To: design team
Subject: kick-off, two-position ringless meter socket

Utilities and electricians who feed two homes from one service need an outdoor wall box that takes two plug-in watt-hour meters. We plan 20,000 a year at a factory cost of no more than $120.

**Electrical.** Single-phase, three-wire, 120/240 V, with 300 V insulation. 200 A continuous for the whole box, 10 kA fault. Live metal stays 12.7 mm from the enclosure, and 9.5 mm from other earthed metal and from the other phase.

**Meters.** ANSI C12.7: upright blades 19 x 2.4 mm, 73 mm apart across, rows 76 mm apart. Domes measure up to 165 mm; cover openings must be at least 166.4 mm. A customer stays supplied while a meter is changed: 100 A for some minutes. Crews carry clip-on jumpers.

**Cables and conduit.** 6 AWG to 350 kcmil (17.3 mm across), tightened to 23 N m. The supply comes from above or below in conduit up to 3 in. Hubs bolt on with four M6 screws on an 89 mm square. Customers use up to 2 1/2 in, through the back, side or bottom.

**Mounting.** Existing walls have screws on 622 x 298 mm. Stay within 750 wide, 430 high and 170 deep over everything except a fitted hub. The back stands at least 3.2 mm off the wall. One electrician lifts it: 18 kg at most.

**Use.** Outdoors, Type 3R, -30 to 60 °C. Each customer's compartment opens by itself, without tools, and takes a seal or a padlock with a 9.5 mm shackle. With 334 N hung on a meter, nothing live may come within reach.

**Means.** We run presses, brakes, laser cutting, machining, welding, moulding, plating and painting. Regular suppliers cover castings, extrusions, springs, rubber, headed parts, wire forms, cable sets, labels and standard hardware.

The designer's answer:

## What the memo really loads

Three loads set the structure. A lug screw at 23 N m on a 14 mm thread pushes with about 23 / (0.2 x 0.014) = 8.2 kN, and its torque tries to spin the lug. A 10 kA fault peaks near 17 kA and drives the phases apart. A meter carries 334 N while its jaws stay live. Steady current sets the copper sections, and rain sets every seam.

## Two meters side by side

Stacked meters would make a narrow box. But each cover needs a rim 192 mm across, so two take 384 of the 430 mm allowed. That leaves 46 mm for every entry and bend of cable 17 mm thick. Side by side they fit, and they suit wall screws 622 mm apart. The body is 673 x 356 mm and 131.5 deep inside, with a supply wireway between the meters.

Line lugs could sit straight on the buses, which saves two feeders and the towers of two terminal blocks. The buses lie near the back, however, and a stiff cable from the hub would have to bend to reach them. So each phase lands on a terminal block. Its cable axis is 68 mm from the box's rear face, the same as the hub's, and 30 mm off centre. The extra copper and taller mouldings are the price of a straight cable.

## Three covers

One lid would open both customers at once, so there are three covers. Each tucks behind the roof's lip, stands at a hasp on the floor and comes off forward after tilting 11 degrees. A 2 mm stainless latch turns on a shoulder rivet and drops its tongue through the hasp by its own weight. The tongue has a 10 mm eye and a slot for a ribbon seal.

Gaskets would cost money and age. Instead the roof overlaps the covers, the side walls step in 2.5 mm under the cover flanges, and a gutter behind each seam drains through the floor.

## Sheet thickness follows the lift

The box has about 0.8 m² of sheet. At 1.5 mm that is 0.8 x 1.5 x 7.85 = 9.4 kg. At 2 mm it would gain 3.1 kg and take the product from 15.5 to 18.6 kg, over the limit. I use 1.5 mm galvanised steel, powder coated. The sockets stand on separate 3 mm hat-shaped bridges.

## A jaw that keeps its grip

Plain copper leaves lose pressure when hot. Each jaw is therefore 1.5 mm CuCr1Zr for the current, with a 0.8 mm hardened steel spring behind its leaves. The leaves stand 2 mm apart for a 2.4 mm blade. I estimate 90 N on each leaf, still to be tested.

Jaw, strap and horn are clamped on a steel post moulded into a glass-polyester block, so no plastic lies in the bolted grip to creep. The meter's base stops on two sprung wire loops, which also earth it.

## Keeping the power on

A lever switch in each socket would bypass the meter neatly, but it adds contacts and a linkage for every customer. The cost aim rules it out. Fixed horns take the crews' jumpers: 11 x 3 = 33 mm² of copper on the line side, or 3 A/mm² at 100 A. On the load side the lug's outer wall runs on as the horn, which saves four pieces.

## Copper sections

All bars are 25 mm wide. Buses and feeders are 5 mm thick, 200 / 125 = 1.6 A/mm²; the short runs to the jaws are 3 mm, 2.7 A/mm² in the full section.

The buses are 48 mm apart on centres. At 17 kA the force is 2 x 10⁻⁷ x 17,000² / 0.048 = 1.2 N/mm. Taken as a free end over the 150 mm of overlap beyond a terminal block, that gives 13.5 N m and 28 MPa at the stud hole. The blocks' notches hold the bars.

## Nine lugs, one cap and one screw

A closed lug needs the cable pushed in endwise. In an open one the electrician lays it in from the front, slides a cap into hooked grooves and tightens. The lugs are 6061-T6 extrusions, sawn to 29 mm, with a 19 mm seat. All nine share one cap and one screw. Each type resists torque differently: the load lug against its block, the line lug by a heel along its bar, the neutral lug by two studs.

## Processes at 20,000 a year

- Sheet parts are stamped. The volume carries the dies, and a die can lance the knockouts, each ring hanging on two ties. Rims need sloped walls, and openings are pierced after drawing.
- Jaws and springs come off a multi-slide; copper bars are punched and bent, with holes clear of the bends, then tinned.
- Blocks are compression moulded round their inserts, with at least 1 degree of draft and no undercuts.
- Posts, rivets and lug screws are cold headed; meter supports are bent from wire.
- Other screws, standard nuts, conical washers, clinch studs and terminal inserts are bought.

## Building it

Clinch the studs into the shell, weld on floor, gutters and roof, then mask and coat. Nut down the terminal blocks and swing the sleeved buses into their notches. Build each socket on its bridge at the bench and put it in. Add feeders and line lugs, then nut straps and feeders to the buses. Fit the neutral bars and their lugs. Clamp the plate over the hub opening and hang the covers.

## Check against the memo

- **Cost:** not costed. Horns instead of switches, the shared cap and screw, and aluminium lugs serve it.
- **Current:** sections as above; temperature rise to be tested. Loss is estimated at 25 W.
- **10 kA and 300 V:** to be tested.
- **12.7 mm to the enclosure:** missed between a load horn and a gutter. They are drawn 13.4 mm apart, but the lug can turn 1 degree before it meets its block, which takes 0.6 mm, and the screw holes of block and bridge give 0.3 mm each: 13.4 - 0.6 - 0.3 - 0.3 = 12.2 mm. The horn's tip must be cut back before release. Elsewhere it is met, with 13.6 mm from the load-lug screw, over a round 17.3 mm cable, to the cover's rim. This gap sets the length of the shared lug screw, 40 mm. A 42 mm screw would come within 11.8 mm, unless the cable flattened by just over 1 mm.
- **9.5 mm elsewhere:** met, with 12 mm between phases, at the long feeder, and about 11 mm from the load-lug screw to a meter support. The bar that clamps the closing plate is earthed metal inside the box too. It lies across the box, but fitted front to back it would come within 11 mm of the upper bus, which is sleeved there. The bus can shift 0.5 mm in its notches, which leaves 11 - 0.5 = 10.5 mm.
- **Meter face:** met, with jaws 73 x 76 mm apart and a 170 mm opening. A 165 mm dome clears the tilting cover by only an estimated 0.3 mm; to be tested.
- **Bypass:** horns provided; heating at 100 A to be tested.
- **Cables:** the 19 mm seat takes 17.3 mm, and the screw's point closes on the seat for 6 AWG. Grip at 23 N m to be tested.
- **Conduit and hub:** met, with a 92 mm hub opening, M6 threads on 89 mm, and 3 in and 2 1/2 in knockouts.
- **Wall screws:** met, 622 x 298 mm.
- **3.2 mm off the wall:** met, on 5 mm pads at the wall screws. The back's flat sheet stands 5 mm off, the roof's rear skirt 3.5 mm, and the largest knockout rings, which lean out, 4.1 mm. Pads of 4 mm would do for the flat sheet, but would leave the skirt at 2.5 mm and the rings at 3.1 mm.
- **Size:** met, 677 wide and 154 deep; 387 high with latches shut, 401 as they swing.
- **Mass:** met, 15.5 kg.
- **Type 3R and temperature:** to be tested.
- **Access and locking:** met, separate covers, no tools, 10 mm eye.
- **334 N on a meter:** to be tested.

Open weaknesses: the upper jaws stay live when a meter is out, and the lower ones too while it is bypassed; there is no arc chute, so a meter must be unloaded or bypassed before it is pulled; and a slack lug cap is loose. The buyer has still to be asked whether crews can work with the last two.

The live jaws need an insulating disc in each meter's opening, held by the latched cover while the meter is out. That need is still missed. A flat disc would lie loose, as there is about 9 mm between the meter supports and the cover's rim. The disc must fill that depth and still let the cover tilt past it. Its fit and cost are to be worked out.

The model that follows doesn't have the discs yet: no release without them.

design.py (build123d, millimetres) builds the pieces and their assembly, and ends with product, the parts list, where each made piece names the folder of its shop programs. Its other words: bodies: what moves as one, the first standing still; joins: how the copies of a body hold; joints: a tree, each at 0 in the pose drawn; after: joints that move first; holds_by: the pair that keeps a setting, or hand, or load; stops: copies that meet at the end of a range; order: each copy with the way it comes from, and how far; show: about six seconds of the product at work; stands: false if it is held, hung or bolted down; mounted: what a wall, door or bench holds; comes_out: pulls right out; carries: the load of its use; yearly: how many are made in a year; spec: the ratings, loads, sizes and flows of such a product; turn: leaves its place by turning; tools: tool points with their payload. Part 1 of 2:

FILE: design.py
"""Two-position ringless meter socket: 200 A, 300 V, four jaws a meter, horn bypass, centre wireway."""
from math import atan2, cos, radians, sin, sqrt, tan

from build123d import *

# The wall frame: x across from the middle, y up from the box's underside, z out from its back.

# Enclosure
WIDTH, HEIGHT, DEPTH = 673, 356, 130
T, R = 1.5, 1.5  # 16 gauge sheet and its inside bend radius
BEND = T + R
FRONT = T + DEPTH + R  # inner face of the covers
FACE = FRONT + T
LIFT = 22  # the latch eyes hang this far below the box
STEP, STEP_FROM, STEP_TO = 2.5, 116, 119.5  # the walls step in under the covers' flanges
SHELL_H = HEIGHT - BEND
NEST = 0.25  # room at each side where roof and floor nest with the shell; the weld's electrodes close it
SKIRT, ROOF_W, ROOF_FRONT = 15, WIDTH + 2 * (T + NEST), FACE + 1 + T
EAR_FROM, EAR_SIDE = 4, 1.2  # ears close the corners of the roof's skirt
HUB_Z, HUB_D, HUB_RIM, HUB_H = 68, 92, 98, 3  # hub opening with a rim against rain
HUB_PITCH, HUB_COLLAR = 89, 1.8  # a flanged hub for conduit to 3 in covers the rim, on four screws in tapped collars
HUB_TAPS = [(sx * HUB_PITCH / 2, HUB_Z + sz * HUB_PITCH / 2) for sx in (-1, 1) for sz in (-1, 1)]
FLOOR_W, FLOOR_LIP, FLOOR_SIDE = WIDTH - 2 * (T + NEST), 13, 114
METER_X, METER_Y, SEAM_X = 233.5, 191, 130
METERS, COVER_XS = (-METER_X, METER_X), (-METER_X, 0, METER_X)
HASP_RELIEF, SEAM_RELIEF, LIP_END = (-19, 41.5), 12, 330  # the floor's front lip stops at each latch and upright
LIP_EDGES = sorted([-LIP_END, LIP_END, *[x + dx for x in COVER_XS for dx in HASP_RELIEF],
                    *[x + dx for x in (-SEAM_X, SEAM_X) for dx in (-SEAM_RELIEF, SEAM_RELIEF)]])
LIPS = list(zip(LIP_EDGES[::2], LIP_EDGES[1::2]))
DRAIN_W, DRAIN_Z = 9, 122  # notch under each seam
HASP_W, HASP_Z, HASP_SLOT, HASP_SLOT_Z = 32, 141, (21, 3.6), 135.5
UPRIGHT_W, UPRIGHT_Z, TAB_W, TAB_Z = 19, 110, 34, (90, 106)
PEG_D, PEG_H, PEG_X, PEG_Z, PEG_HOLE = 4, 0.8, 11, 100, 4.5  # half-shears that locate the uprights
PEGS = [(s * SEAM_X + dx, PEG_Z) for s in (-1, 1) for dx in (-PEG_X, PEG_X)]
MOUNTS = [(x, y) for x in (-311, 311) for y in (28, 326)]  # wall screws
MOUNT_D, MOUNT_H, MOUNT_HOLE = 16, 5, 7

# NEMA 250 conduit knockouts
KO_SET = 1.5  # degrees by which the halves of the rings lean out of the sheet
LANCE_W = 0.1  # a lanced cut has no width, and the paint seals it; it is drawn open
TIE_W, TIE_STEP = 3, 0.8  # two ties hold the slug, and wider ones each ring round it, so the inner ones break first
KO_LOAD, KO_SUPPLY, KO_SMALL = (75.5, 62.5, 50.5, 44), (91.5, 75.5, 62.5), (35, 28.5, 22)
KO_SIDE, KO_SIDE_Z, KO_Y = (75.5, 50.5, 44), 55, 62
KO_FLOOR = [(0, 62, KO_SUPPLY), (-METER_X, 51, KO_LOAD), (METER_X, 51, KO_LOAD), (82.5, 27, KO_SMALL),
            (-176, 27, (22,)), (176, 27, (22,))]
KO_GROUND, KO_GROUND_AT, KO_GROUND_H = 7.5, (-82.5, -27), 1.2  # a nail punches it out for the earth wire; 1/4 in

# Covers and latches
COVER_W, WIREWAY_W = 205, 258.5
TUCK = 4.5  # a cover's top stands behind the roof's lip by no more than its opening lets it drop over a meter
COVER_FOOT, COVER_TOP, COVER_FLANGE, NOTCH_W, NOTCH_H = -1, HEIGHT - SKIRT + TUCK, 10, HASP_W + 2, 3
OPENING_D, RIM_TOP_D, RIM_FOOT_D, RIM_H = 170, 182, 192, 8  # ANSI C12.7 ringless cover, for a meter's dome up to 165 across
PIVOT_X, PIVOT_Y, RIVET_HOLE = 33, 5, 4.1
LATCH_T, LATCH_END_R, LATCH_HOLE, TONGUE_R = 2, 6.5, 5.7, 33
EYE_ANGLE, EYE_R, EYE_D = 35, 8, 10  # takes a 3/8 in padlock
EYE = Vector(-cos(radians(EYE_ANGLE)), -sin(radians(EYE_ANGLE))) * TONGUE_R
SEAL_SLOT, SEAL_AT = (9, 2.5), (-31.3, -10)
GRIP_X, GRIP_Z = (-31, -8), 14
RIVET_D, RIVET_R, RIVET_SHOULDER, RIVET_HEAD, RIVET_TAIL = 4, 1.2, (5.5, 2.3), (9, 1.6), (6, 1.4)
PLATE_W, CAP_W, CAP_H, CAP_SLOPE, NECK = 121, 112, 4.5, 25, 6.6
CLAMP_L, CLAMP_W, CLAMP_H, HUMP_L, CLAMP_DRAW = 120, 20, 6, 86, 0.5
HUMP_H = CLAMP_H + T + CAP_H - CLAMP_DRAW
LABEL_T, DANGER_LABEL, SIDE_LABEL, DATA_LABEL = 0.15, (101.5, 25.5), (79, 38), (152, 101)
DANGER_XS, DANGER_Y, SIDE_LABEL_AT, DATA_LABEL_AT = (-METER_X - 39, -64, METER_X - 39), 319, (303, 56), (85, 66)

# Sockets: ANSI C12.7 jaws for upright blades 19 x 2.4
JAW_X, JAW_Y, JAW_GAP = 36.5, 38, 2
M5_HOLE, M6_HOLE, M10_HOLE, BAR_HOLE = 5.5, 6.6, 10.5, 11  # the last two: a lug for an M10 stud, and the end of a 25 mm bar
BRIDGE_T, BRIDGE_H, BRIDGE_W, BRIDGE_TOP, BRIDGE_L, BRIDGE_STUD_X = 3, 50, 80, 108, 162, 68  # legs and feet
BLOCK_W, BLOCK_H, BLOCK_SCREW_Y = 24, 36, 18.5
RECESS_D, RECESS_FLOOR, POCKET_W, POCKET_FLOOR, WELL_D = 12.5, 10, 11.5, 6, 16
INSERT_D, WAIST_D, WAIST_L = 16, 14.5, 3  # moulded-in parts are knurled and have a waist
POST_L, POST_BORE, KEY_D, KEY_W, KEY_HOLE = 9, 6.2, 11, 8.4, 8.6  # a jaw's post and its square neck
RIB_Y, RIB_L, RIB_W, RIB_H, DRAFT = 9, 28, 2.5, 2.5, 1
BLOCK_Z = T + BRIDGE_H
SEAT = BLOCK_Z + BLOCK_H
JAW_T, JAW_R, JAW_L, JAW_W, JAW_H, SLIT_W, SLIT_FROM = 1.5, 1.2, 21, 18, 27, 1.3, 17.5
SPRING_T, SPRING_R, SPRING_L, GUIDE_W = 0.8, 1.2, 18, 10
NUT_W, NUT_T = 10, 6  # a plate as long as the spring, so that it can't turn in it
SPRING_FREE = 1.5  # degrees by which each arm is bent further in than it sits
WIRE_D, WIRE_FOOT_Y, WIRE_LEG_X, WIRE_Z = 3.5, 26, 68, 130
WIRE_HOOK_X, WIRE_SLOT_L, WIRE_SLOT_W = 27, 6, 4  # the wire's ends hook into the bridge
WIRE_SLOTS = [(sx * (WIRE_HOOK_X + 1), sy * (WIRE_FOOT_Y + (WIRE_SLOT_W - WIRE_D) / 2)) for sx in (-1, 1) for sy in (-1, 1)]
WIRE_FREE = 6  # degrees by which the loop is bent further than it sits: its hooks press on the slots' sides, which earths it
GROOVE_H = WIRE_D + 0.15  # the block keeps the wire down on the bridge

# Conductors
BAR_W, BUS_T, STRAP_T, NEUTRAL_T, RISER_T, RISER_R, HORN_T = 25, 5, 3, 4, 6, 6, 3
UPPER_Y, LOWER_Y, BUS_Z, FOOT_L = 325, 277, 21, 21  # the buses run behind the hub's opening; z: a bar's front face
LUG_X = 30  # from a lay-in lug's bolt to its cable
LINE_X, LINE_Y, LINE_Z = 60, 235, 64  # the phases' cables lie in line with the hub and the supply knockout
RISER_X, RISER_Y, RISER_Z, BOND_Y = -LUG_X, 194, 31, 106  # the supply's neutral lies between and behind them
CROSS_Y, CROSS_L, BOND_XS, NEUTRAL_X, NEUTRAL_PITCH = 150, 218, (-53, 48), 82, 15
STUD_D, STUD_L = 10, 25
BUS_L = 2 * METER_X + BAR_W
SLEEVE_L, SLEEVE_WALL, SLEEVE_GRIP = 90, 1.5, 1
TOWER_L, TOWER_H, INSERT_L, INSERT_THREAD = 24, LINE_Z - BUS_T - T, 20, 18
RAIL_W, RAIL_H, RAIL_END = 12, 18.5, 19
BRACE_FOOT, BRACE_FOOT_H, BRACE_STUD_X, BRACE_STUD_Y = (62, 18), 10, 22, 3
HORN_W, HORN_PAD_W, HORN_NECK, HORN_TIP = 11, 22, 30, 56  # ANSI C12.7: a bypass carries half the rating, 100 A
HORN_KNEE, HORN_L, HORN_RISE = 33, 28, 60  # a line horn points out of the bay, between the meter and the wall

# Lugs for 6 AWG to 350 kcmil at 23 N m (UL 486), and the ground lug for 12 to 2 AWG
LUG_ANGLE, LUG_W, TANG_T, TANG_END = 45, 29, 6, 11
CABLE_D, LUG_WALL, LUG_H, LUG_DROP = 19, 4.5, 36, 28
LUG_CAP_Z, LUG_CAP_H, HOOK_X, CHEEK_X, PLAY, TANG_CHAMFER = 23, 14, 11.7, 17, 0.3, 8
LUG_SCREW_D, LUG_PITCH, LUG_SCREW_L, LUG_HEX, POINT_R = 14, 2, 40, (11, 7), 9
LUG_SCREW_TOP = LUG_WALL + LUG_SCREW_L  # shipped run down on the seat, which keeps the cap in
LOAD_HORN = [(40, LUG_H), (45, LUG_H), (HORN_TIP + 1, 51.5), (HORN_TIP - 2, 54)]
LOAD_HOLE, BLOCK_END = KEY_D + 0.2, LUG_X - CHEEK_X - 0.2
HEEL_X, HEEL_H = BAR_W / 2 + 0.2, 10  # a heel under a lug's tang lies along the edge of its bar
GROUND_W, GROUND_H, GROUND_TANG, GROUND_END, GROUND_BODY = 17, 24, 3, 8, (11, 26)
GROUND_BORE, GROUND_BORE_Z, GROUND_SCREW_D, GROUND_PITCH, GROUND_SCREW_X = 10, 10.5, 8, 1.25, sum(GROUND_BODY) / 2


def mirrored(half):
    """A path that is symmetric about its first coordinate, from its right half."""
    return [(-u, v) for u, v in reversed(half)] + half


def channel(width, height, t=T):
    """Middle line of a channel of these outside sizes."""
    return mirrored([((width - t) / 2, t / 2), ((width - t) / 2, height)])


def stepped(rise, drop, t, knee=0):
    """Middle line of a bar that runs from its terminal and steps back onto a bus; a knee cuts the corner at 45 degrees."""
    leg = rise - FOOT_L
    corner = [(leg - knee, 0), (leg, -knee)] if knee else [(leg, 0)]
    return [(u, v + t / 2) for u, v in [(-BAR_W / 2, 0), *corner, (leg, -drop), (rise + BAR_W / 2, -drop)]]


# Middle lines of the bent pieces
WALL_X, LEAF_X = (WIDTH - T) / 2, (JAW_GAP + JAW_T) / 2
FOLD_X, FOLD_Z = LEAF_X + JAW_T + 2 * JAW_R, JAW_H - JAW_T / 2
ARM_X, JAW_WALL_X = LEAF_X + (JAW_T + SPRING_T) / 2, (JAW_W - JAW_T) / 2
SHELL = mirrored([(WALL_X, T / 2), (WALL_X, STEP_FROM), (WALL_X - STEP, STEP_TO), (WALL_X - STEP, T + DEPTH)])
FLOOR_FLANGE = [(-2 * BEND, T / 2), (-T / 2, T / 2), (-T / 2, FLOOR_LIP)]
BRIDGE = mirrored([((BRIDGE_TOP - BRIDGE_T) / 2, BRIDGE_H - BRIDGE_T / 2), ((BRIDGE_TOP - BRIDGE_T) / 2, BRIDGE_T / 2),
                   (BRIDGE_L / 2, BRIDGE_T / 2)])
JAW = mirrored([(JAW_WALL_X, JAW_T / 2), (JAW_WALL_X, 10.5), (FOLD_X, 13.5), (FOLD_X, FOLD_Z), (LEAF_X, FOLD_Z), (LEAF_X, 14.5)])
SPRING = mirrored([(7, SPRING_T / 2), (7, 7), (ARM_X + 0.6, 13), (ARM_X, 21)])  # only its tips bear
GUIDE = [(0, SPRING_T / 2), (12, SPRING_T / 2), (12, 24), (13.5, 27)]
LINE_HORN = [(-TANG_END, HORN_T / 2), (HORN_KNEE, HORN_T / 2),
             (HORN_KNEE + HORN_L * cos(radians(HORN_RISE)), HORN_T / 2 + HORN_L * sin(radians(HORN_RISE)))]
LONG_STRAP = stepped(UPPER_Y - METER_Y - JAW_Y, SEAT - BUS_Z, STRAP_T, knee=39)
SHORT_STRAP = stepped(LOWER_Y - METER_Y - JAW_Y, SEAT - BUS_Z, STRAP_T)
LONG_FEEDER, SHORT_FEEDER = (stepped(y - LINE_Y, LINE_Z - BUS_T - BUS_Z, BUS_T) for y in (UPPER_Y, LOWER_Y))
RISER_TAIL, RISER_RISE, RISER_OUT = BOND_Y - CROSS_Y, RISER_Y - CROSS_Y, RISER_Z - RISER_T - NEUTRAL_T - T
RISER = [(u, v + RISER_T / 2) for u, v in [(RISER_TAIL - BAR_W / 2, -NEUTRAL_T), (-28, -NEUTRAL_T), (-17, 0), (17.5, 0),
                                           (27, RISER_OUT), (RISER_RISE + BAR_W / 2, RISER_OUT)]]
RISER_HOLES = [(RISER_TAIL, M6_HOLE), (0, BAR_HOLE), (RISER_RISE, STUD_D)]
BUS_STUDS = (-METER_X, JAW_X - LINE_X, METER_X)
NEUTRAL_SEATS = [Pos(side * NEUTRAL_X, 0) * Rot(0, 0, 90 - side * LUG_ANGLE) for side in (-1, 1)]  # on the crossbar
NEUTRAL_STUDS = [(seat * Pos(0, s * NEUTRAL_PITCH / 2)).position for seat in NEUTRAL_SEATS for s in (-1, 1)]
CROSS_HOLES = [(RISER_X, 0, STUD_D), *[(x, 0, M6_HOLE) for x in BOND_XS], *[(p.X, p.Y, 6) for p in NEUTRAL_STUDS]]
WIRE_FOOT_Z = BLOCK_Z + WIRE_D / 2
WIRE_HALF = [(WIRE_HOOK_X, WIRE_FOOT_Y, WIRE_FOOT_Z - 13), (WIRE_HOOK_X, WIRE_FOOT_Y, WIRE_FOOT_Z),
             (WIRE_LEG_X, WIRE_FOOT_Y, WIRE_FOOT_Z), (WIRE_LEG_X, 12, 93), (WIRE_LEG_X, 48, WIRE_Z)]
WIRE = WIRE_HALF + [(95, 0, WIRE_Z)] + [(x, -y, z) for x, y, z in reversed(WIRE_HALF)]
WIRE_RADII = (4, 4, 42, 4, 75, 4, 42, 4, 4)
UPRIGHT_L = HEIGHT - 2 * T
UPRIGHT_WEB, UPRIGHT_LEG_L = UPRIGHT_W - 2 * BEND, UPRIGHT_L - 8
UPRIGHT_TABS = mirrored([((UPRIGHT_L - T) / 2, T / 2), ((UPRIGHT_L - T) / 2, TAB_Z[0] - UPRIGHT_Z)])

# Studs in the back, and the bridges' tapped collars
BRIDGE_STUDS = [(m + dx, METER_Y) for m in METERS for dx in (-BRIDGE_STUD_X, BRIDGE_STUD_X)]
BOND_STUDS = [(RISER_X, BOND_Y), *[(x, CROSS_Y) for x in BOND_XS]]
BRACE_STUDS = [(x + dx, LINE_Y + BRACE_STUD_Y) for x in (-LINE_X, LINE_X) for dx in (-BRACE_STUD_X, BRACE_STUD_X)]
SHELL_HOLES = BRIDGE_STUDS + BOND_STUDS + BRACE_STUDS
BRIDGE_TAPS, COLLAR_H = [(x, y) for x in (-JAW_X, JAW_X) for y in (-BLOCK_SCREW_Y, BLOCK_SCREW_Y)], 2

OVER = Rot(180, 0, 0)


def bent(path, t, r, width):
    """A strip bent along its middle line in XZ, centred on y = 0."""
    with BuildPart() as strip:
        with BuildSketch(Plane.XZ):
            with BuildLine():
                FilletPolyline(*path, radius=r + t / 2)
            trace(line_width=t)
        extrude(amount=width / 2, both=True)
    return strip.part


def peg(d, h):
    """A cylinder that stands on z = 0."""
    return Solid.make_cylinder(d / 2, h)


def sheared(sheet, discs, h):
    """Pushes discs (place, diameter) h out of the sheet. Each place lies on the face that the punch meets."""
    with BuildPart() as formed:
        add(sheet)
        add([place * peg(d, h) for place, d in discs], mode=Mode.SUBTRACT)
        add([place * Pos(0, 0, T) * peg(d, h) for place, d in discs])
    return formed.part


def ties(sizes):
    """Each diameter of a knockout, and the width of the two ties that its cut leaves."""
    return [(d, TIE_W + TIE_STEP * k) for k, d in enumerate(sorted(sizes))][::-1]


def creases(sizes):
    """Diameter, distance from the line of the ties, and angle: of the rings' fold, and of that which lays the slug flat again."""
    root = ties(sizes)[0][1] / 2
    return [(sizes[0], root, -KO_SET), (sizes[-1], root + 2, KO_SET)][:len(sizes)]


def creased(d, folds):
    """A disc whose halves are bent along these folds."""
    knees = [root for _, root, _ in folds] + [d]
    under = mirrored([(y, sum(max(0, y - root) * tan(radians(angle)) for _, root, angle in folds)) for y in knees])
    with BuildPart() as disc:
        with BuildSketch(Plane.YZ):
            Polygon(*under, *[(y, z + T) for y, z in reversed(under)], align=None)
        extrude(amount=d, both=True)
        Cylinder(d / 2, 4 * T, mode=Mode.INTERSECT)
    return disc.part


def lance(d, tie):
    """The cut round a knockout, through the sheet from tie to tie."""
    with BuildPart() as cut:
        with BuildSketch():
            Circle((d + LANCE_W) / 2)
            Circle((d - LANCE_W) / 2, mode=Mode.SUBTRACT)
            Rectangle(2 * d, tie, mode=Mode.SUBTRACT)
        extrude(amount=2 * T, both=True)
    return cut.part


def knockout(sizes):
    """A disc of the sheet with concentric knockouts of these diameters, which twist out from the middle outward."""
    folds = creases(sizes)
    with BuildPart() as disc:
        add(peg(sizes[0] + T, T))
        for n, (d, _, _) in enumerate(folds, 1):
            Cylinder(d / 2, 4 * T, mode=Mode.SUBTRACT)
            add(creased(d, folds[:n]))
        add([lance(d, tie) for d, tie in ties(sizes)], mode=Mode.SUBTRACT)
    return disc.part


def knocked_out(sheet, knockouts):
    """Lances knockouts (place, diameters) in the sheet."""
    with BuildPart() as formed:
        add(sheet)
        add([place * peg(sizes[0] + T, T) for place, sizes in knockouts], mode=Mode.SUBTRACT)
        add([place * knockout(sizes) for place, sizes in knockouts])
    return formed.part


def embossed(sheet, places, d, h, hole):
    """Raises pierced round embosses with walls at 45 degrees."""
    cone = Solid.make_cone(d / 2 + h, d / 2, h)
    with BuildPart() as formed:
        add(sheet)
        with Locations(*places):
            add(Pos(0, 0, T) * cone)
            add(cone, mode=Mode.SUBTRACT)
            add(peg(hole, T + h), mode=Mode.SUBTRACT)
    return formed.part


def make_shell():
    """Back and sides, in the wall frame."""
    with BuildPart() as shell:
        add(Pos(0, SHELL_H / 2) * bent(SHELL, T, R, SHELL_H))
        with Locations(*SHELL_HOLES):
            Hole(6 / 2)
    back = [(Pos(x, KO_Y) * Rot(0, 0, 90), KO_LOAD) for x in METERS]
    sides = [(Pos(s * WIDTH / 2, KO_Y, KO_SIDE_Z) * Rot(0, -90 * s, 90), KO_SIDE) for s in (-1, 1)]
    part = knocked_out(shell.part, back + sides)
    return embossed(part, [Pos(x, y, T) * OVER for x, y in MOUNTS], MOUNT_D, MOUNT_H, MOUNT_HOLE)


def make_roof():
    """Lies on its top, skirt up; y runs from the back to the front."""
    deep, middle = ROOF_FRONT + T, (ROOF_FRONT - T) / 2
    with BuildPart() as roof:
        with Locations((0, middle)):
            add(bent(channel(ROOF_W, SKIRT), T, R, deep - 2 * BEND))
            add(bent(channel(deep, SKIRT), T, R, ROOF_W - 2 * BEND), rotation=(0, 0, 90))
        with BuildSketch(Plane.XY.offset(EAR_FROM)), Locations((0, middle)):
            with GridLocations(0, deep - T, 1, 2):
                Rectangle(ROOF_W, T)
            with GridLocations(ROOF_W - T, 0, 2, 1):
                Rectangle(T, deep - 2 * (BEND - EAR_SIDE))
        extrude(amount=SKIRT - EAR_FROM)
        with Locations(*[(x, z, -HUB_COLLAR) for x, z in HUB_TAPS]):
            add(peg(6 + T, HUB_COLLAR))
            Hole(6 / 2)
    part = sheared(roof.part, [(Pos(x, z), PEG_D) for x, z in PEGS], PEG_H)
    return embossed(part, [Pos(0, HUB_Z, T) * OVER], HUB_RIM, HUB_H, HUB_D)


def make_floor():
    """Flanges up; -y runs from the back to the front, where the three hasps stand out."""
    with BuildPart() as floor:
        with BuildSketch():
            with Locations((0, -(T + FRONT) / 2)):
                Rectangle(FLOOR_W - 2 * BEND, FRONT - T - 2 * BEND)
            with Locations(*[(x, 10 - HASP_Z) for x in COVER_XS]):
                RectangleRounded(HASP_W, 20, 3)
            with Locations(*[(x, -HASP_SLOT_Z) for x in COVER_XS]):
                SlotOverall(*HASP_SLOT, mode=Mode.SUBTRACT)
            with Locations((-SEAM_X, -FRONT), (SEAM_X, -FRONT)):
                Rectangle(DRAIN_W, 2 * (FRONT - DRAIN_Z), mode=Mode.SUBTRACT)
        extrude(amount=T)
        add(Pos(0, -(T + BEND + FLOOR_SIDE) / 2) * bent(channel(FLOOR_W, FLOOR_LIP), T, R, FLOOR_SIDE - T - BEND))
        add(Pos(0, -T) * Rot(0, 0, 90) * bent(FLOOR_FLANGE, T, R, FLOOR_W - 2 * BEND))
        add([Pos((left + right) / 2, -FRONT) * Rot(0, 0, -90) * bent(FLOOR_FLANGE, T, R, right - left) for left, right in LIPS])
    part = sheared(floor.part, [(Pos(x, -z), PEG_D) for x, z in PEGS], PEG_H)
    part = sheared(part, [(Pos(*KO_GROUND_AT), KO_GROUND)], KO_GROUND_H)
    return knocked_out(part, [(Pos(x, -z), sizes) for x, z, sizes in KO_FLOOR])


def make_upright():
    """Gutter behind a seam, with a weld tab at each end"""
    with BuildPart() as upright:
        add(bent(channel(UPRIGHT_W, FRONT - UPRIGHT_Z), T, R, UPRIGHT_LEG_L))
        add(bent(UPRIGHT_TABS, T, R, UPRIGHT_WEB), rotation=(0, 0, 90))
        with GridLocations(0, UPRIGHT_L - T, 1, 2), Locations((0, 0, sum(TAB_Z) / 2 - UPRIGHT_Z)):
            Box(TAB_W, T, TAB_Z[1] - TAB_Z[0])
        with BuildSketch(Plane.XZ), Locations((-PEG_X, PEG_Z - UPRIGHT_Z), (PEG_X, PEG_Z - UPRIGHT_Z)):
            Circle(PEG_HOLE / 2)
        extrude(amount=UPRIGHT_L, both=True, mode=Mode.SUBTRACT)
    return upright.part


def cover_panel(width):
    """A panel with side flanges, a notch that stands on the hasp, and the rivet's hole. Its inner face is z = 0."""
    with BuildPart() as panel:
        add(Pos(0, (COVER_FOOT + COVER_TOP) / 2, T) * OVER * bent(channel(width, COVER_FLANGE), T, R, COVER_TOP - COVER_FOOT))
        with Locations((0, COVER_FOOT)):
            Box(NOTCH_W, 2 * NOTCH_H, 2 * T, mode=Mode.SUBTRACT)
        with Locations((PIVOT_X, PIVOT_Y)):
            Hole(RIVET_HOLE / 2)
    return panel.part


def rim_form(grow):
    """The room under the cover's rim (grow = 0), or that with the sheet on it (grow = T)."""
    inward = (T - grow) * tan(atan2(2 * RIM_H, RIM_FOOT_D - RIM_TOP_D) / 2)
    foot, top = RIM_FOOT_D / 2 - inward, RIM_TOP_D / 2 - inward
    with BuildPart() as form:
        with BuildSketch(Plane.XZ):
            with BuildLine():
                FilletPolyline((foot + 3, grow), (foot, grow), (top, RIM_H + grow), (0, RIM_H + grow), radius=[3 * T - grow, T + grow])
                Polyline((0, RIM_H + grow), (0, grow - T), (foot + 3, grow - T), (foot + 3, grow))
            make_face()
        revolve(axis=Axis.Z)
    return Pos(0, METER_Y) * form.part


def make_meter_cover():
    with BuildPart() as cover:
        add(cover_panel(COVER_W))
        add(rim_form(T))
        add(rim_form(0), mode=Mode.SUBTRACT)
        with Locations((0, METER_Y)):
            Hole(OPENING_D / 2)
    return cover.part


def make_wireway_cover():
    return cover_panel(WIREWAY_W)


GRIP = [(0, LATCH_T / 2), (LATCH_END_R - LATCH_T / 2, LATCH_T / 2), (LATCH_END_R - LATCH_T / 2, GRIP_Z)]


def latch_face():
    """The latch's flat part about its pivot: round end, arm, and a tongue curved to swing through the hasp."""
    top, under = LATCH_END_R - 2 * LATCH_T, T - PIVOT_Y
    outer, inner = TONGUE_R + EYE_R, TONGUE_R - EYE_R
    toward_eye = EYE.normalized()
    heel = (-sqrt(inner**2 - under**2), under)
    with BuildSketch() as face:
        with BuildLine():
            Polyline(heel, (0, under), (0, top), (GRIP_X[0], top), (-outer, 0))
            RadiusArc((-outer, 0), toward_eye * outer, -outer)
            CenterArc(EYE, EYE_R, 180 + EYE_ANGLE, 180)
            RadiusArc(toward_eye * inner, heel, inner)
        make_face()
        Circle(LATCH_END_R)
        with Locations((GRIP_X[1], top - LATCH_T / 2)):  # bend relief
            Rectangle(2.5, LATCH_END_R, align=Align.MIN, mode=Mode.SUBTRACT)
        Circle(LATCH_HOLE / 2, mode=Mode.SUBTRACT)
        with Locations(EYE):
            Circle(EYE_D / 2, mode=Mode.SUBTRACT)
        with Locations(SEAL_AT):
            SlotOverall(*SEAL_SLOT, mode=Mode.SUBTRACT)
    return face.sketch


def make_latch():
    with BuildPart() as latch:
        extrude(latch_face(), amount=LATCH_T, dir=(0, 0, 1))
        add(Pos(sum(GRIP_X) / 2, 0) * Rot(0, 0, 90) * bent(GRIP, LATCH_T, LATCH_T, GRIP_X[1] - GRIP_X[0]))
    return latch.part


def make_latch_rivet(tail=RIVET_TAIL):
    """Shoulder rivet, as set. The shoulder seats on the cover at z = 0."""
    with BuildPart() as rivet:
        add(peg(*RIVET_SHOULDER))
        add(Pos(0, 0, RIVET_SHOULDER[1]) * peg(*RIVET_HEAD))
        fillet(rivet.edges().sort_by(Axis.Z)[-1], RIVET_R)
        add(Pos(0, 0, -T) * peg(RIVET_D, T))
        add(Pos(0, 0, -T - tail[1]) * peg(*tail))
    return rivet.part


def cap_form(grow):
    """The room under the closing plate (grow = 0), or that with the sheet on it (grow = T), on a slab."""
    with BuildPart() as form:
        with Locations((0, 0, grow)):
            Box(PLATE_W + 30, PLATE_W + 30, 20 + grow, align=(Align.CENTER, Align.CENTER, Align.MAX))
        with BuildSketch(Plane.XY.offset(grow)):
            out = grow * tan(radians(90 - CAP_SLOPE) / 2)
            RectangleRounded(CAP_W + 2 * out, CAP_W + 2 * out, 6 + out)
        extrude(amount=CAP_H, taper=CAP_SLOPE)
        fillet(form.edges().group_by(Axis.Z)[-1], R + grow)
        fillet(form.faces().filter_by(Plane.XY).sort_by(Axis.Z)[1].inner_wires()[0].edges(), BEND - grow)
    return form.part


def make_closing_plate():
    with BuildPart() as plate:
        with BuildSketch():
            RectangleRounded(PLATE_W, PLATE_W, 6)
            Rectangle(NECK, NECK, mode=Mode.SUBTRACT)
        extrude(amount=CAP_H + T)
        add(cap_form(T), mode=Mode.INTERSECT)
        add(cap_form(0), mode=Mode.SUBTRACT)
    return plate.part


def make_clamp_bar():
    """Spans the hub opening from inside. Its humps centre it, and stop the plate as the nut draws that down"""
    with BuildPart() as bar:
        add(bent(channel(CLAMP_W, CLAMP_H), T, R, CLAMP_L))
        add(bent(channel(CLAMP_W, HUMP_H), T, R, HUMP_L))
        Hole(M6_HOLE / 2)
    return bar.part


def label(size):
    """Die-cut film; its print is left off."""
    with BuildPart() as film:
        with BuildSketch():
            RectangleRounded(*size, 2)
        extrude(amount=LABEL_T)
    return film.part


def make_danger_label():
    return label(DANGER_LABEL)


def make_side_label():
    return label(SIDE_LABEL)


def make_data_label():
    return label(DATA_LABEL)


def make_bridge():
    with BuildPart() as bridge:
        add(bent(BRIDGE, BRIDGE_T, BRIDGE_T, BRIDGE_W))
        with Locations(*[(x, y, BRIDGE_H - BRIDGE_T - COLLAR_H) for x, y in BRIDGE_TAPS]):
            add(peg(5 + BRIDGE_T, COLLAR_H))
            Hole(5 / 2)
        with GridLocations(2 * BRIDGE_STUD_X, 0, 2, 1):
            Hole(M6_HOLE / 2)
        with BuildSketch(), Locations(*WIRE_SLOTS):
            SlotOverall(WIRE_SLOT_L, WIRE_SLOT_W)
        extrude(amount=BRIDGE_H, mode=Mode.SUBTRACT)
    return bridge.part


def insert_body(length):
    """What the plastic grips of a moulded-in part, whose face is z = 0."""
    with BuildPart() as body:
        add(Pos(0, 0, -length) * peg(INSERT_D, length))
        with Locations((0, 0, -length / 2)):
            Cylinder(INSERT_D, WAIST_L, mode=Mode.SUBTRACT)
            Cylinder(WAIST_D / 2, WAIST_L)
    return body.part


def make_jaw_post():
    """The jaw's bolt clamps the conductors on this post, metal to metal; its square neck keys strap, horn and jaw"""
    with BuildPart() as post:
        add(insert_body(POST_L))
        with BuildSketch():
            Circle(KEY_D / 2)
            Rectangle(KEY_W, KEY_W, mode=Mode.INTERSECT)
        extrude(amount=TANG_T + JAW_T)
        Hole(POST_BORE / 2)
    return post.part


POSTS = [Pos(0, y, BLOCK_H) for y in (JAW_Y, -JAW_Y)]


def make_block():
    """Carries a line jaw and a load jaw; the ribs lengthen the creepage between them. Its ends turn outward, toward +x,
    and the load lug's wall bears on an end face against the screw's torque."""
    face, end = Plane.XY.offset(BLOCK_H), Pos(0, JAW_Y) * Rot(0, 0, 90 - LUG_ANGLE)
    mitre = BLOCK_W / 2 * tan(radians(LUG_ANGLE / 2))
    corners = [(end * Pos(BLOCK_END, s * BLOCK_W / 2)).position for s in (-1, 1)]
    half = [(BLOCK_W / 2, JAW_Y - mitre), *[(p.X, p.Y) for p in corners], (-BLOCK_W / 2, JAW_Y + mitre)]
    with BuildPart() as block:
        with BuildSketch(face):
            Polygon(*half, *[(x, -y) for x, y in reversed(half)], align=None)
        extrude(amount=-BLOCK_H, taper=DRAFT)
        with BuildSketch(face), GridLocations(0, 2 * RIB_Y, 1, 2):
            Rectangle(RIB_L, RIB_W)
        extrude(amount=RIB_H, taper=5)
        with BuildSketch(face):
            RectangleRounded(POCKET_W, POCKET_W, 1)
        extrude(amount=POCKET_FLOOR - BLOCK_H, taper=DRAFT, mode=Mode.SUBTRACT)
        with BuildSketch(face), GridLocations(0, 2 * BLOCK_SCREW_Y, 1, 2):
            Circle(RECESS_D / 2)
        extrude(amount=RECESS_FLOOR - BLOCK_H, taper=DRAFT, mode=Mode.SUBTRACT)
        with BuildSketch(), GridLocations(0, 2 * JAW_Y, 1, 2):  # wells keep the live bolt heads off the bridge
            Circle(WELL_D / 2)
        extrude(amount=BLOCK_H - POST_L, taper=DRAFT, mode=Mode.SUBTRACT)
        with BuildSketch(), GridLocations(0, 2 * WIRE_FOOT_Y, 1, 2):
            Rectangle(RIB_L, WIRE_D + 0.6)
        extrude(amount=GROOVE_H, taper=5, mode=Mode.SUBTRACT)
        with BuildSketch(), GridLocations(0, 2 * BLOCK_SCREW_Y, 1, 2):
            Circle(M5_HOLE / 2 + 0.2)
        extrude(amount=RECESS_FLOOR, taper=DRAFT, mode=Mode.SUBTRACT)
        add([place * insert_body(POST_L) for place in POSTS], mode=Mode.SUBTRACT)
    return block.part


def make_jaw():
    """A U whose leaves fold inward: the folds lead the blade in, and the slit gives four contact fingers."""
    with BuildPart() as jaw:
        add(bent(JAW, JAW_T, JAW_R, JAW_L))
        with Locations((0, 0, JAW_H)):
            Box(JAW_W, SLIT_W, 2 * (JAW_H - SLIT_FROM), mode=Mode.SUBTRACT)
        Box(KEY_HOLE, KEY_HOLE, 2 * JAW_T, mode=Mode.SUBTRACT)
    return jaw.part


def make_jaw_spring():
    """Nests in the jaw and presses on the backs of its contact leaves; the tab at its end guides the blade."""
    with BuildPart() as spring:
        add(bent(SPRING, SPRING_T, SPRING_R, SPRING_L))
        add(bent(GUIDE, SPRING_T, SPRING_R, GUIDE_W), rotation=(0, 0, 90))
        Box(KEY_HOLE, KEY_HOLE, 2 * SPRING_T, mode=Mode.SUBTRACT)
    return spring.part


def make_jaw_nut():
    with BuildPart() as nut:
        with BuildSketch():
            Rectangle(NUT_W, SPRING_L)
        extrude(amount=NUT_T)
        Hole(6 / 2)
    return nut.part


def make_meter_support():
    """Wire loop on which the rim of the meter's base seats, about the socket's middle."""
    with BuildPart() as support:
        with BuildLine() as path:
            FilletPolyline(*WIRE, radius=WIRE_RADII)
        with BuildSketch(Plane(WIRE[0], z_dir=(0, 0, 1))):
            Circle(WIRE_D / 2)
        sweep(path=path.wire())
    return support.part


def pad_outline(width, neck_from):
    """Plan of a piece under a jaw: a pad with cut corners that narrows to a bypass horn."""
    cut = TANG_CHAMFER - (LUG_W - width) / 2
    half = [(-TANG_END, width / 2 - cut), (cut - TANG_END, width / 2), (neck_from, width / 2), (neck_from, HORN_W / 2),
            (HORN_TIP + 15, HORN_W / 2)]
    return [(x, -y) for x, y in half] + half[::-1]


def make_line_horn():
    with BuildPart() as horn:
        add(bent(LINE_HORN, HORN_T, HORN_T, HORN_PAD_W))
        with BuildSketch():
            Polygon(*pad_outline(HORN_PAD_W, HORN_NECK), align=None)
        extrude(amount=HORN_TIP, mode=Mode.INTERSECT)
        Box(KEY_HOLE, KEY_HOLE, 2 * HORN_T, rotation=(0, 0, LUG_ANGLE), mode=Mode.SUBTRACT)
    return horn.part


def strap(path):
    """From a line jaw to its bus."""
    with BuildPart() as bar:
        add(bent(path, STRAP_T, STRAP_T, BAR_W))
        Box(KEY_HOLE, KEY_HOLE, 2 * STRAP_T, mode=Mode.SUBTRACT)
        with Locations((path[-1][0] - BAR_W / 2, 0)):
            Hole(BAR_HOLE / 2)
    return bar.part


def make_long_strap():
    return strap(LONG_STRAP)


def make_short_strap():
    return strap(SHORT_STRAP)


def feeder(path):
    """From a line lug to its bus"""
    with BuildPart() as bar:
        add(bent(path, BUS_T, BUS_T, BAR_W))
        with Locations((0, 0), (path[-1][0] - BAR_W / 2, 0)):
            Hole(BAR_HOLE / 2)
    return bar.part


def make_long_feeder():
    return feeder(LONG_FEEDER)


def make_short_feeder():
    return feeder(SHORT_FEEDER)


def make_phase_bus():
    """The lower bus is the upper one turned end for end"""
    with BuildPart() as bus:
        with BuildSketch():
            Rectangle(BUS_L, BAR_W)
            with Locations(*[(x, 0) for x in BUS_STUDS]):
                Circle(STUD_D / 2, mode=Mode.SUBTRACT)
        extrude(amount=BUS_T)
    return bus.part


def make_bus_brace():
    """Terminal block: its tower carries a line lug, and its rail holds both buses in notches against fault forces"""
    with BuildPart() as brace:
        with BuildSketch(Plane.XY.offset(TOWER_H)):
            Rectangle(BAR_W, TOWER_L)
        extrude(amount=-TOWER_H, taper=-DRAFT)
        with BuildSketch(Plane.XY.offset(RAIL_H)):
            Rectangle(RAIL_W, UPPER_Y - LINE_Y + RAIL_END, align=(Align.CENTER, Align.MIN))
        extrude(amount=-RAIL_H, taper=-DRAFT)
        with BuildSketch(Plane((0, BRACE_STUD_Y, BRACE_FOOT_H))):
            RectangleRounded(*BRACE_FOOT, 6)
        extrude(amount=-BRACE_FOOT_H, taper=-DRAFT)
        with BuildSketch(Plane.XY.offset(BUS_Z - BUS_T - T)), Locations((0, UPPER_Y - LINE_Y), (0, LOWER_Y - LINE_Y)):
            Rectangle(2 * RAIL_W, BAR_W + 1)
        extrude(amount=BUS_T, taper=-5, mode=Mode.SUBTRACT)
        with BuildSketch(Plane((0, BRACE_STUD_Y, 0))), GridLocations(2 * BRACE_STUD_X, 0, 2, 1):
            Circle(M6_HOLE / 2)
        extrude(amount=BRACE_FOOT_H, taper=-DRAFT, mode=Mode.SUBTRACT)
        with BuildSketch():
            Circle(WELL_D / 2)
        extrude(amount=TOWER_H - INSERT_L - 5, taper=DRAFT, mode=Mode.SUBTRACT)
        add(Pos(0, 0, TOWER_H) * insert_body(INSERT_L), mode=Mode.SUBTRACT)
    return brace.part


def make_bus_sleeve():
    """Silicone tube stretched over a bus where overhead cables pass it"""
    with BuildPart() as sleeve:
        with BuildSketch(Plane.YZ):
            RectangleRounded(BAR_W + 2 * SLEEVE_WALL, BUS_T + 2 * SLEEVE_WALL, SLEEVE_WALL)
            Rectangle(BAR_W - SLEEVE_GRIP, BUS_T - SLEEVE_GRIP, mode=Mode.SUBTRACT)
        extrude(amount=SLEEVE_L / 2, both=True)
    return sleeve.part


def make_neutral_crossbar():
    with BuildPart() as bar:
        with BuildSketch():
            Rectangle(CROSS_L, BAR_W)
            for x, y, d in CROSS_HOLES:
                with Locations((x, y)):
                    Circle(d / 2, mode=Mode.SUBTRACT)
        extrude(amount=NEUTRAL_T)
    return bar.part


def make_neutral_riser():
    """Rises from a bonding stud over the crossbar to the supply's neutral lug"""
    with BuildPart() as bar:
        add(bent(RISER, RISER_T, RISER_R, BAR_W))
        for x, d in RISER_HOLES:
            with Locations((x, 0)):
                Hole(d / 2)
    return bar.part


def hook_z(x):
    """Height of the sloping faces by which the cap draws the lug's walls together."""
    return 30.5 + 0.3 * (x - CABLE_D / 2)


CAP_NECK, CAP_TONGUE = CABLE_D / 2 - PLAY, HOOK_X - PLAY
LUG_CAP = mirrored([(CAP_TONGUE, 0), *[(x, hook_z(x) - LUG_CAP_Z) for x in (CAP_TONGUE, CAP_NECK)], (CAP_NECK, LUG_CAP_H)])


def lay_in_section(drop=0, extra=()):
    """Extruded U with hooked grooves for the cap. Its underside is y = 0, a drop below its tang, whose bolt is x = 0."""
    inside, outside = CABLE_D / 2, CABLE_D / 2 + LUG_WALL
    with BuildSketch() as section:
        with Locations((-TANG_END, drop)):
            Rectangle(TANG_END + LUG_X, TANG_T, align=Align.MIN)
        if extra:
            Polygon(*extra, align=None)
        with Locations((LUG_X, outside)):
            Circle(outside)
        with Locations((LUG_X, 0)):
            Polygon(*mirrored([(outside, outside), (CHEEK_X, 21), (CHEEK_X, 32), (outside + 1, LUG_H)]), align=None)
            groove = [(inside, LUG_CAP_Z - PLAY), (HOOK_X, LUG_CAP_Z - PLAY), (HOOK_X, hook_z(HOOK_X)), (inside, hook_z(inside))]
            Polygon(*mirrored([(inside, outside), *groove, (inside, LUG_H)]), align=None, mode=Mode.SUBTRACT)
        with Locations((LUG_X, outside)):
            Circle(inside, mode=Mode.SUBTRACT)
    return section.sketch


def make_load_lug():
    """Lay-in lug whose outer wall runs on as the load side's bypass horn."""
    with BuildPart() as lug:
        with BuildSketch(Plane.XZ):
            add(lay_in_section(LUG_DROP, LOAD_HORN))
        extrude(amount=LUG_W / 2, both=True)
        chamfer(lug.edges().filter_by(Axis.Z).group_by(Axis.X)[0], TANG_CHAMFER)
        with BuildSketch(Plane.XY.offset(LUG_H)), Locations((HORN_TIP, 0)), GridLocations(0, HORN_W + LUG_W, 1, 2):
            Rectangle(HORN_TIP, LUG_W)
        extrude(amount=LUG_H, mode=Mode.SUBTRACT)
        Hole(LOAD_HOLE / 2)
    return lug.part


def make_neutral_lug():
    """Lay-in lug that two studs keep from turning."""
    with BuildPart() as lug:
        with BuildSketch(Plane.XZ):
            add(lay_in_section())
        extrude(amount=LUG_W / 2, both=True)
        with GridLocations(0, NEUTRAL_PITCH, 1, 2):
            Hole(M6_HOLE / 2)
    return lug.part


HEEL = [(HEEL_X, 0), (LUG_X, 0), (LUG_X, HEEL_H), (HEEL_X, HEEL_H)]


def make_line_lug():
    """Lay-in lug for a cable from above or below. Its heel keeps it from turning on its bolt"""
    with BuildPart() as lug:
        with BuildSketch(Plane.XZ):
            add(lay_in_section(HEEL_H, HEEL))
        extrude(amount=LUG_W / 2, both=True)
        Hole(M10_HOLE / 2)
    return lug.part


def make_lug_cap():
    with BuildPart() as cap:
        with BuildSketch(Plane.XZ):
            Polygon(*LUG_CAP, align=None)
        extrude(amount=LUG_W / 2, both=True)
        Hole(LUG_SCREW_D / 2)
    return cap.part


def make_lug_screw():
    """Its top is z = 0. The oval point closes right down on the seat, and so grips the smallest wire."""
    with BuildPart() as screw:
        with Locations((0, 0, POINT_R - LUG_SCREW_L)):
            Sphere(POINT_R)
            add(peg(LUG_SCREW_D, LUG_SCREW_L))
        add(Pos(0, 0, -LUG_SCREW_L - LUG_HEX[1]) * peg(LUG_SCREW_D, LUG_SCREW_L), mode=Mode.INTERSECT)
        add(Pos(0, 0, -LUG_HEX[1]) * prism(*LUG_HEX))
    return screw.part


def ground_section():
    near, far = GROUND_BODY
    return [(-GROUND_END, 0), (HEEL_X, 0), (HEEL_X, -GROUND_TANG), (far, -GROUND_TANG), (far, GROUND_H - 2), (far - 2, GROUND_H),
            (near + 2, GROUND_H), (near, GROUND_H - 2), (near, GROUND_TANG + 2), (near - 2, GROUND_TANG), (-GROUND_END, GROUND_TANG)]


def make_ground_lug():
    """Set-screw lug; its heel hooks over the crossbar's edge, so that it can't turn"""
    near, far = GROUND_BODY
    with BuildPart() as lug:
        with BuildSketch(Plane.XZ):
            Polygon(*ground_section(), align=None)
        extrude(amount=GROUND_W / 2, both=True)
        Hole(M6_HOLE / 2)
        add(Pos(far, 0, GROUND_BORE_Z) * Rot(0, -90, 0) * peg(GROUND_BORE, far - near), mode=Mode.SUBTRACT)
        add(Pos(GROUND_SCREW_X, 0, GROUND_BORE_Z) * peg(GROUND_SCREW_D, GROUND_H), mode=Mode.SUBTRACT)
    return lug.part


def shank(d, length):
    with BuildPart() as rod:
        add(Pos(0, 0, -length) * peg(d, length))
        chamfer(rod.edges().sort_by(Axis.Z)[0], 0.6)
    return rod.part


def prism(across, height, bore=0, sides=6):
    with BuildPart() as body:
        with BuildSketch():
            RegularPolygon(across / 2, sides, major_radius=False, rotation=0 if sides == 6 else 45)
        extrude(amount=height)
        if bore:
            Hole(bore / 2)
    return body.part


def make_jaw_bolt():
    return shank(6, 25) + peg(10, 6) - Pos(0, 0, 2.7) * prism(5, 3.3)


def make_terminal_bolt():
    return shank(STUD_D, 30) + prism(16, 6.4)


def make_terminal_insert():
    return insert_body(INSERT_L) - Pos(0, 0, -INSERT_THREAD) * peg(STUD_D, INSERT_THREAD)


def make_stud(d, length):
    """Self-clinching stud; its flush, serrated head is left off"""
    return mirror(shank(d, length), Plane.XY)


def make_set_screw(d, length, key):
    return shank(d, length) - Pos(0, 0, -key) * prism(key, key)


def make_washer(bore, d, t):
    """Conical spring washer, pressed flat."""
    return peg(d, t) - peg(bore, t)


def make_pan_screw(d, length, head_d, head_h):
    with BuildPart() as screw:
        add(peg(head_d, head_h))
        fillet(screw.edges().sort_by(Axis.Z)[-1], head_d / 5)
        with BuildSketch(Plane.XY.offset(head_h)), PolarLocations(0, 2, angular_range=180):
            Rectangle(d, 1)
        extrude(amount=-2.5, mode=Mode.SUBTRACT)
        add(shank(d, length))
    return screw.part


def make_carriage_bolt():
    with BuildPart() as bolt:
        with BuildSketch(Plane.XZ):
            with BuildLine():
                Polyline((0, 3.3), (0, 0), (8, 0), (8, 0.5))
                RadiusArc((8, 0.5), (0, 3.3), -13)
            make_face()
        revolve(axis=Axis.Z)
        add(Pos(0, 0, -3.5) * prism(6.3, 3.5, sides=4))
        add(shank(6, 20))
    return bolt.part


def make_wing_nut():
    with BuildPart() as nut:
        add(Solid.make_cone(6, 4.8, 7.8))
        with BuildSketch(Plane.XZ):
            Polygon((4, 2.8), (5.5, 2.8), (12, 7.8), (15, 13.8), (10, 15.6), (4, 7.8), align=None)
            mirror(about=Plane.YZ)
        extrude(amount=1.2, both=True)
        Hole(3)
    return nut.part


# Places
WALL = Pos(0, 0, LIFT) * Rot(90, 0, 0)


def at(x, y, z=0, turn=0):
    """A place in the wall frame."""
    return WALL * Pos(x, y, z) * Rot(0, 0, turn)


def up(z):
    return Pos(0, 0, z)

POLES = [(m + side * JAW_X, side) for m in METERS for side in (-1, 1)]  # each block's x, and the way outward
BLOCK_SCREWS = [at(m + x, METER_Y + y, BLOCK_Z + RECESS_FLOOR) for m in METERS for x, y in BRIDGE_TAPS]
JAWS = [at(x, METER_Y + row * JAW_Y, SEAT + TANG_T, 90 - 90 * row) for x, _ in POLES for row in (1, -1)]
LOAD_LUGS = [at(x, METER_Y - JAW_Y, SEAT - LUG_DROP, -90 + side * LUG_ANGLE) for x, side in POLES]
NEUTRAL_LUGS = [at(0, CROSS_Y, T + NEUTRAL_T) * seat for seat in NEUTRAL_SEATS]
TERMINALS = [at(-LINE_X, LINE_Y, LINE_Z), at(LINE_X, LINE_Y, LINE_Z, 180)]
LINE_LUGS = [place * up(-HEEL_H) for place in TERMINALS + [at(RISER_X, RISER_Y, RISER_Z)]]
LAY_INS = [place * Pos(LUG_X, 0) for place in LOAD_LUGS + NEUTRAL_LUGS + LINE_LUGS]
GROUND = at(BOND_XS[1], CROSS_Y, T + NEUTRAL_T, -90)
GROUND_SCREW = GROUND * Pos(GROUND_SCREW_X, 0, GROUND_H - 1)
BUSES = [at(-JAW_X, UPPER_Y, BUS_Z - BUS_T), at(JAW_X, LOWER_Y, BUS_Z - BUS_T, 180)]
# Each stud's foot, and the thickness that its nut clamps
STUDS = [(bus * Pos(x, 0), BUS_T + t) for bus in BUSES for x, t in zip(BUS_STUDS, (STRAP_T, BUS_T, STRAP_T))]
STUDS += [(at(RISER_X, CROSS_Y, T), NEUTRAL_T + RISER_T), (at(RISER_X, RISER_Y, RISER_Z - RISER_T), RISER_T + TANG_T)]
NUT_SEATS = [at(x, y, T + BRIDGE_T) for x, y in BRIDGE_STUDS]
NUT_SEATS += [at(x, y, T + grip) for (x, y), grip in zip(BOND_STUDS, (RISER_T, NEUTRAL_T, NEUTRAL_T + GROUND_TANG))]
NUT_SEATS += [at(x, y, T + BRACE_FOOT_H) for x, y in BRACE_STUDS]
NUT_SEATS += [at(0, CROSS_Y, T + NEUTRAL_T + TANG_T) * Pos(p) for p in NEUTRAL_STUDS]
PIVOTS = [at(x + PIVOT_X, PIVOT_Y, FACE) for x in COVER_XS]
HUB = Pos(0, -HUB_Z, LIFT + HEIGHT)
WASHER_M5, WASHER_M6, WASHER_M10 = (5.3, 11, 1.2), (6.4, 14, 1.5), (10.5, 23, 2.5)

if __name__ == "__main__":
    upright, meter_cover, latch, rivet = make_upright(), make_meter_cover(), make_latch(), make_latch_rivet()
    bridge, block, jaw, spring, support = make_bridge(), make_block(), make_jaw(), make_jaw_spring(), make_meter_support()
    horn, long_strap, short_strap, bus = make_line_horn(), make_long_strap(), make_short_strap(), make_phase_bus()
    load_lug, neutral_lug, cap, line_lug = make_load_lug(), make_neutral_lug(), make_lug_cap(), make_line_lug()
    danger, jaw_nut, jaw_bolt = make_danger_label(), make_jaw_nut(), make_jaw_bolt()
    post, brace, sleeve, lug_screw = make_jaw_post(), make_bus_brace(), make_bus_sleeve(), make_lug_screw()
    block_screw, terminal_bolt, terminal_insert = make_pan_screw(5, 16, 9.5, 3.7), make_terminal_bolt(), make_terminal_insert()
    block_washer, small_washer, large_washer = make_washer(*WASHER_M5), make_washer(*WASHER_M6), make_washer(*WASHER_M10)
    stud, bridge_stud, long_stud = make_stud(STUD_D, STUD_L), make_stud(6, 12), make_stud(6, 20)
    stud_nut, small_nut = prism(16, 8.4, STUD_D), prism(10, 5.2, 6)
    under_post = -TANG_T - POST_L - WASHER_M6[2]
    assembly = Compound(children=[
        WALL * make_shell(),  # Shell-1
        Pos(0, 0, LIFT) * make_floor(),  # Floor-1
        Pos(0, 0, LIFT + HEIGHT) * OVER * make_roof(),  # Roof-1
        *[at(x, HEIGHT / 2, UPRIGHT_Z) * upright for x in (-SEAM_X, SEAM_X)],  # Upright
        *[at(x, 0, FRONT) * meter_cover for x in METERS],  # Meter cover
        at(0, 0, FRONT) * make_wireway_cover(),  # Wireway cover-1
        *[place * latch for place in PIVOTS],  # Latch
        *[place * rivet for place in PIVOTS],  # Latch rivet
        HUB * make_closing_plate(),  # Closing plate-1
        HUB * up(-T - CLAMP_H) * Rot(0, 0, 90) * make_clamp_bar(),  # Clamp bar-1
        HUB * up(CAP_H + T) * make_carriage_bolt(),  # Carriage bolt-1
        HUB * up(-T - CLAMP_H) * OVER * make_wing_nut(),  # Wing nut-1
        *[at(x, DANGER_Y, FACE) * danger for x in DANGER_XS],  # Danger label
        at(WIDTH / 2, *SIDE_LABEL_AT) * Rot(0, 90, 0) * make_side_label(),  # Side label-1
        at(*DATA_LABEL_AT, T) * make_data_label(),  # Data label-1
        *[at(x, METER_Y, T) * bridge for x in METERS],  # Bridge
        *[at(x, METER_Y, 0, turn) * support for x in METERS for turn in (180, 0)],  # Meter support
        *[at(x, METER_Y, BLOCK_Z, 90 - 90 * side) * block for x, side in POLES],  # Block
        *[place * up(-TANG_T) * post for place in JAWS],  # Jaw post
        *[place * block_washer for place in BLOCK_SCREWS],  # Conical washer M5
        *[place * up(WASHER_M5[2]) * block_screw for place in BLOCK_SCREWS],  # Block screw
        *[place * jaw for place in JAWS],  # Jaw
        *[place * up(JAW_T) * spring for place in JAWS],  # Jaw spring
        *[place * up(JAW_T + SPRING_T) * jaw_nut for place in JAWS],  # Jaw nut
        *[place * up(under_post) * OVER * jaw_bolt for place in JAWS],  # Jaw bolt
        *[place * up(under_post) * small_washer for place in JAWS],  # Conical washer M6
        *[at(x, y) * bridge_stud for x, y in BRIDGE_STUDS],  # Bridge stud
        *[at(x, y) * long_stud for x, y in BOND_STUDS],  # Bonding stud
        *[at(x, y) * long_stud for x, y in BRACE_STUDS],  # Terminal stud
        *[at(0, CROSS_Y, T) * Pos(p) * long_stud for p in NEUTRAL_STUDS],  # Terminal stud
        *[place * small_washer for place in NUT_SEATS],  # Conical washer M6
        *[place * up(WASHER_M6[2]) * small_nut for place in NUT_SEATS],  # Nut M6
        *[at(x, METER_Y + JAW_Y, SEAT + STRAP_T, 90 - side * LUG_ANGLE) * horn for x, side in POLES],  # Line horn
        *[at(m - JAW_X, METER_Y + JAW_Y, SEAT, 90) * long_strap for m in METERS],  # Long strap
        *[at(m + JAW_X, METER_Y + JAW_Y, SEAT, 90) * short_strap for m in METERS],  # Short strap
        *[place * bus for place in BUSES],  # Phase bus
        *[at(0, y, BUS_Z - BUS_T / 2) * sleeve for y in (UPPER_Y, LOWER_Y)],  # Bus sleeve
        *[at(x, LINE_Y, T) * brace for x in (-LINE_X, LINE_X)],  # Bus brace
        *[place * up(-BUS_T) * terminal_insert for place in TERMINALS],  # Terminal insert
        at(-LINE_X, LINE_Y, LINE_Z - BUS_T, 90) * make_long_feeder(),  # Long feeder-1
        at(LINE_X, LINE_Y, LINE_Z - BUS_T, 90) * make_short_feeder(),  # Short feeder-1
        at(0, CROSS_Y, T) * make_neutral_crossbar(),  # Neutral crossbar-1
        at(RISER_X, CROSS_Y, T + NEUTRAL_T, 90) * make_neutral_riser(),  # Neutral riser-1
        *[place * stud for place, _ in STUDS],  # Stud
        *[place * up(grip) * large_washer for place, grip in STUDS],  # Conical washer M10
        *[place * up(grip + WASHER_M10[2]) * stud_nut for place, grip in STUDS],  # Stud nut
        *[place * load_lug for place in LOAD_LUGS],  # Load lug
        *[place * neutral_lug for place in NEUTRAL_LUGS],  # Neutral lug
        *[place * up(LUG_CAP_Z) * cap for place in LAY_INS],  # Lug cap
        *[place * up(LUG_SCREW_TOP) * lug_screw for place in LAY_INS],  # Lug screw
        *[place * line_lug for place in LINE_LUGS],  # Line lug
        *[place * up(TANG_T) * large_washer for place in TERMINALS],  # Conical washer M10
        *[place * up(TANG_T + WASHER_M10[2]) * terminal_bolt for place in TERMINALS],  # Terminal bolt
        GROUND * make_ground_lug(),  # Ground lug-1
        GROUND_SCREW * make_set_screw(GROUND_SCREW_D, 16, 4),  # Ground lug screw-1
    ])


def point(place):
    return [round(v, 3) for v in place.position]


def way(place, x, y, z):
    """A direction of this place, in the product's frame."""
    return [round(v, 5) for v in (place * Pos(x, y, z)).position - place.position]


def copies(name, *numbers):
    return [f"{name}-{n}" for n in numbers]


def put(names, side=(0, -1, 0), travel=150):
    return {"put": names, "from": list(side), "travel": travel}
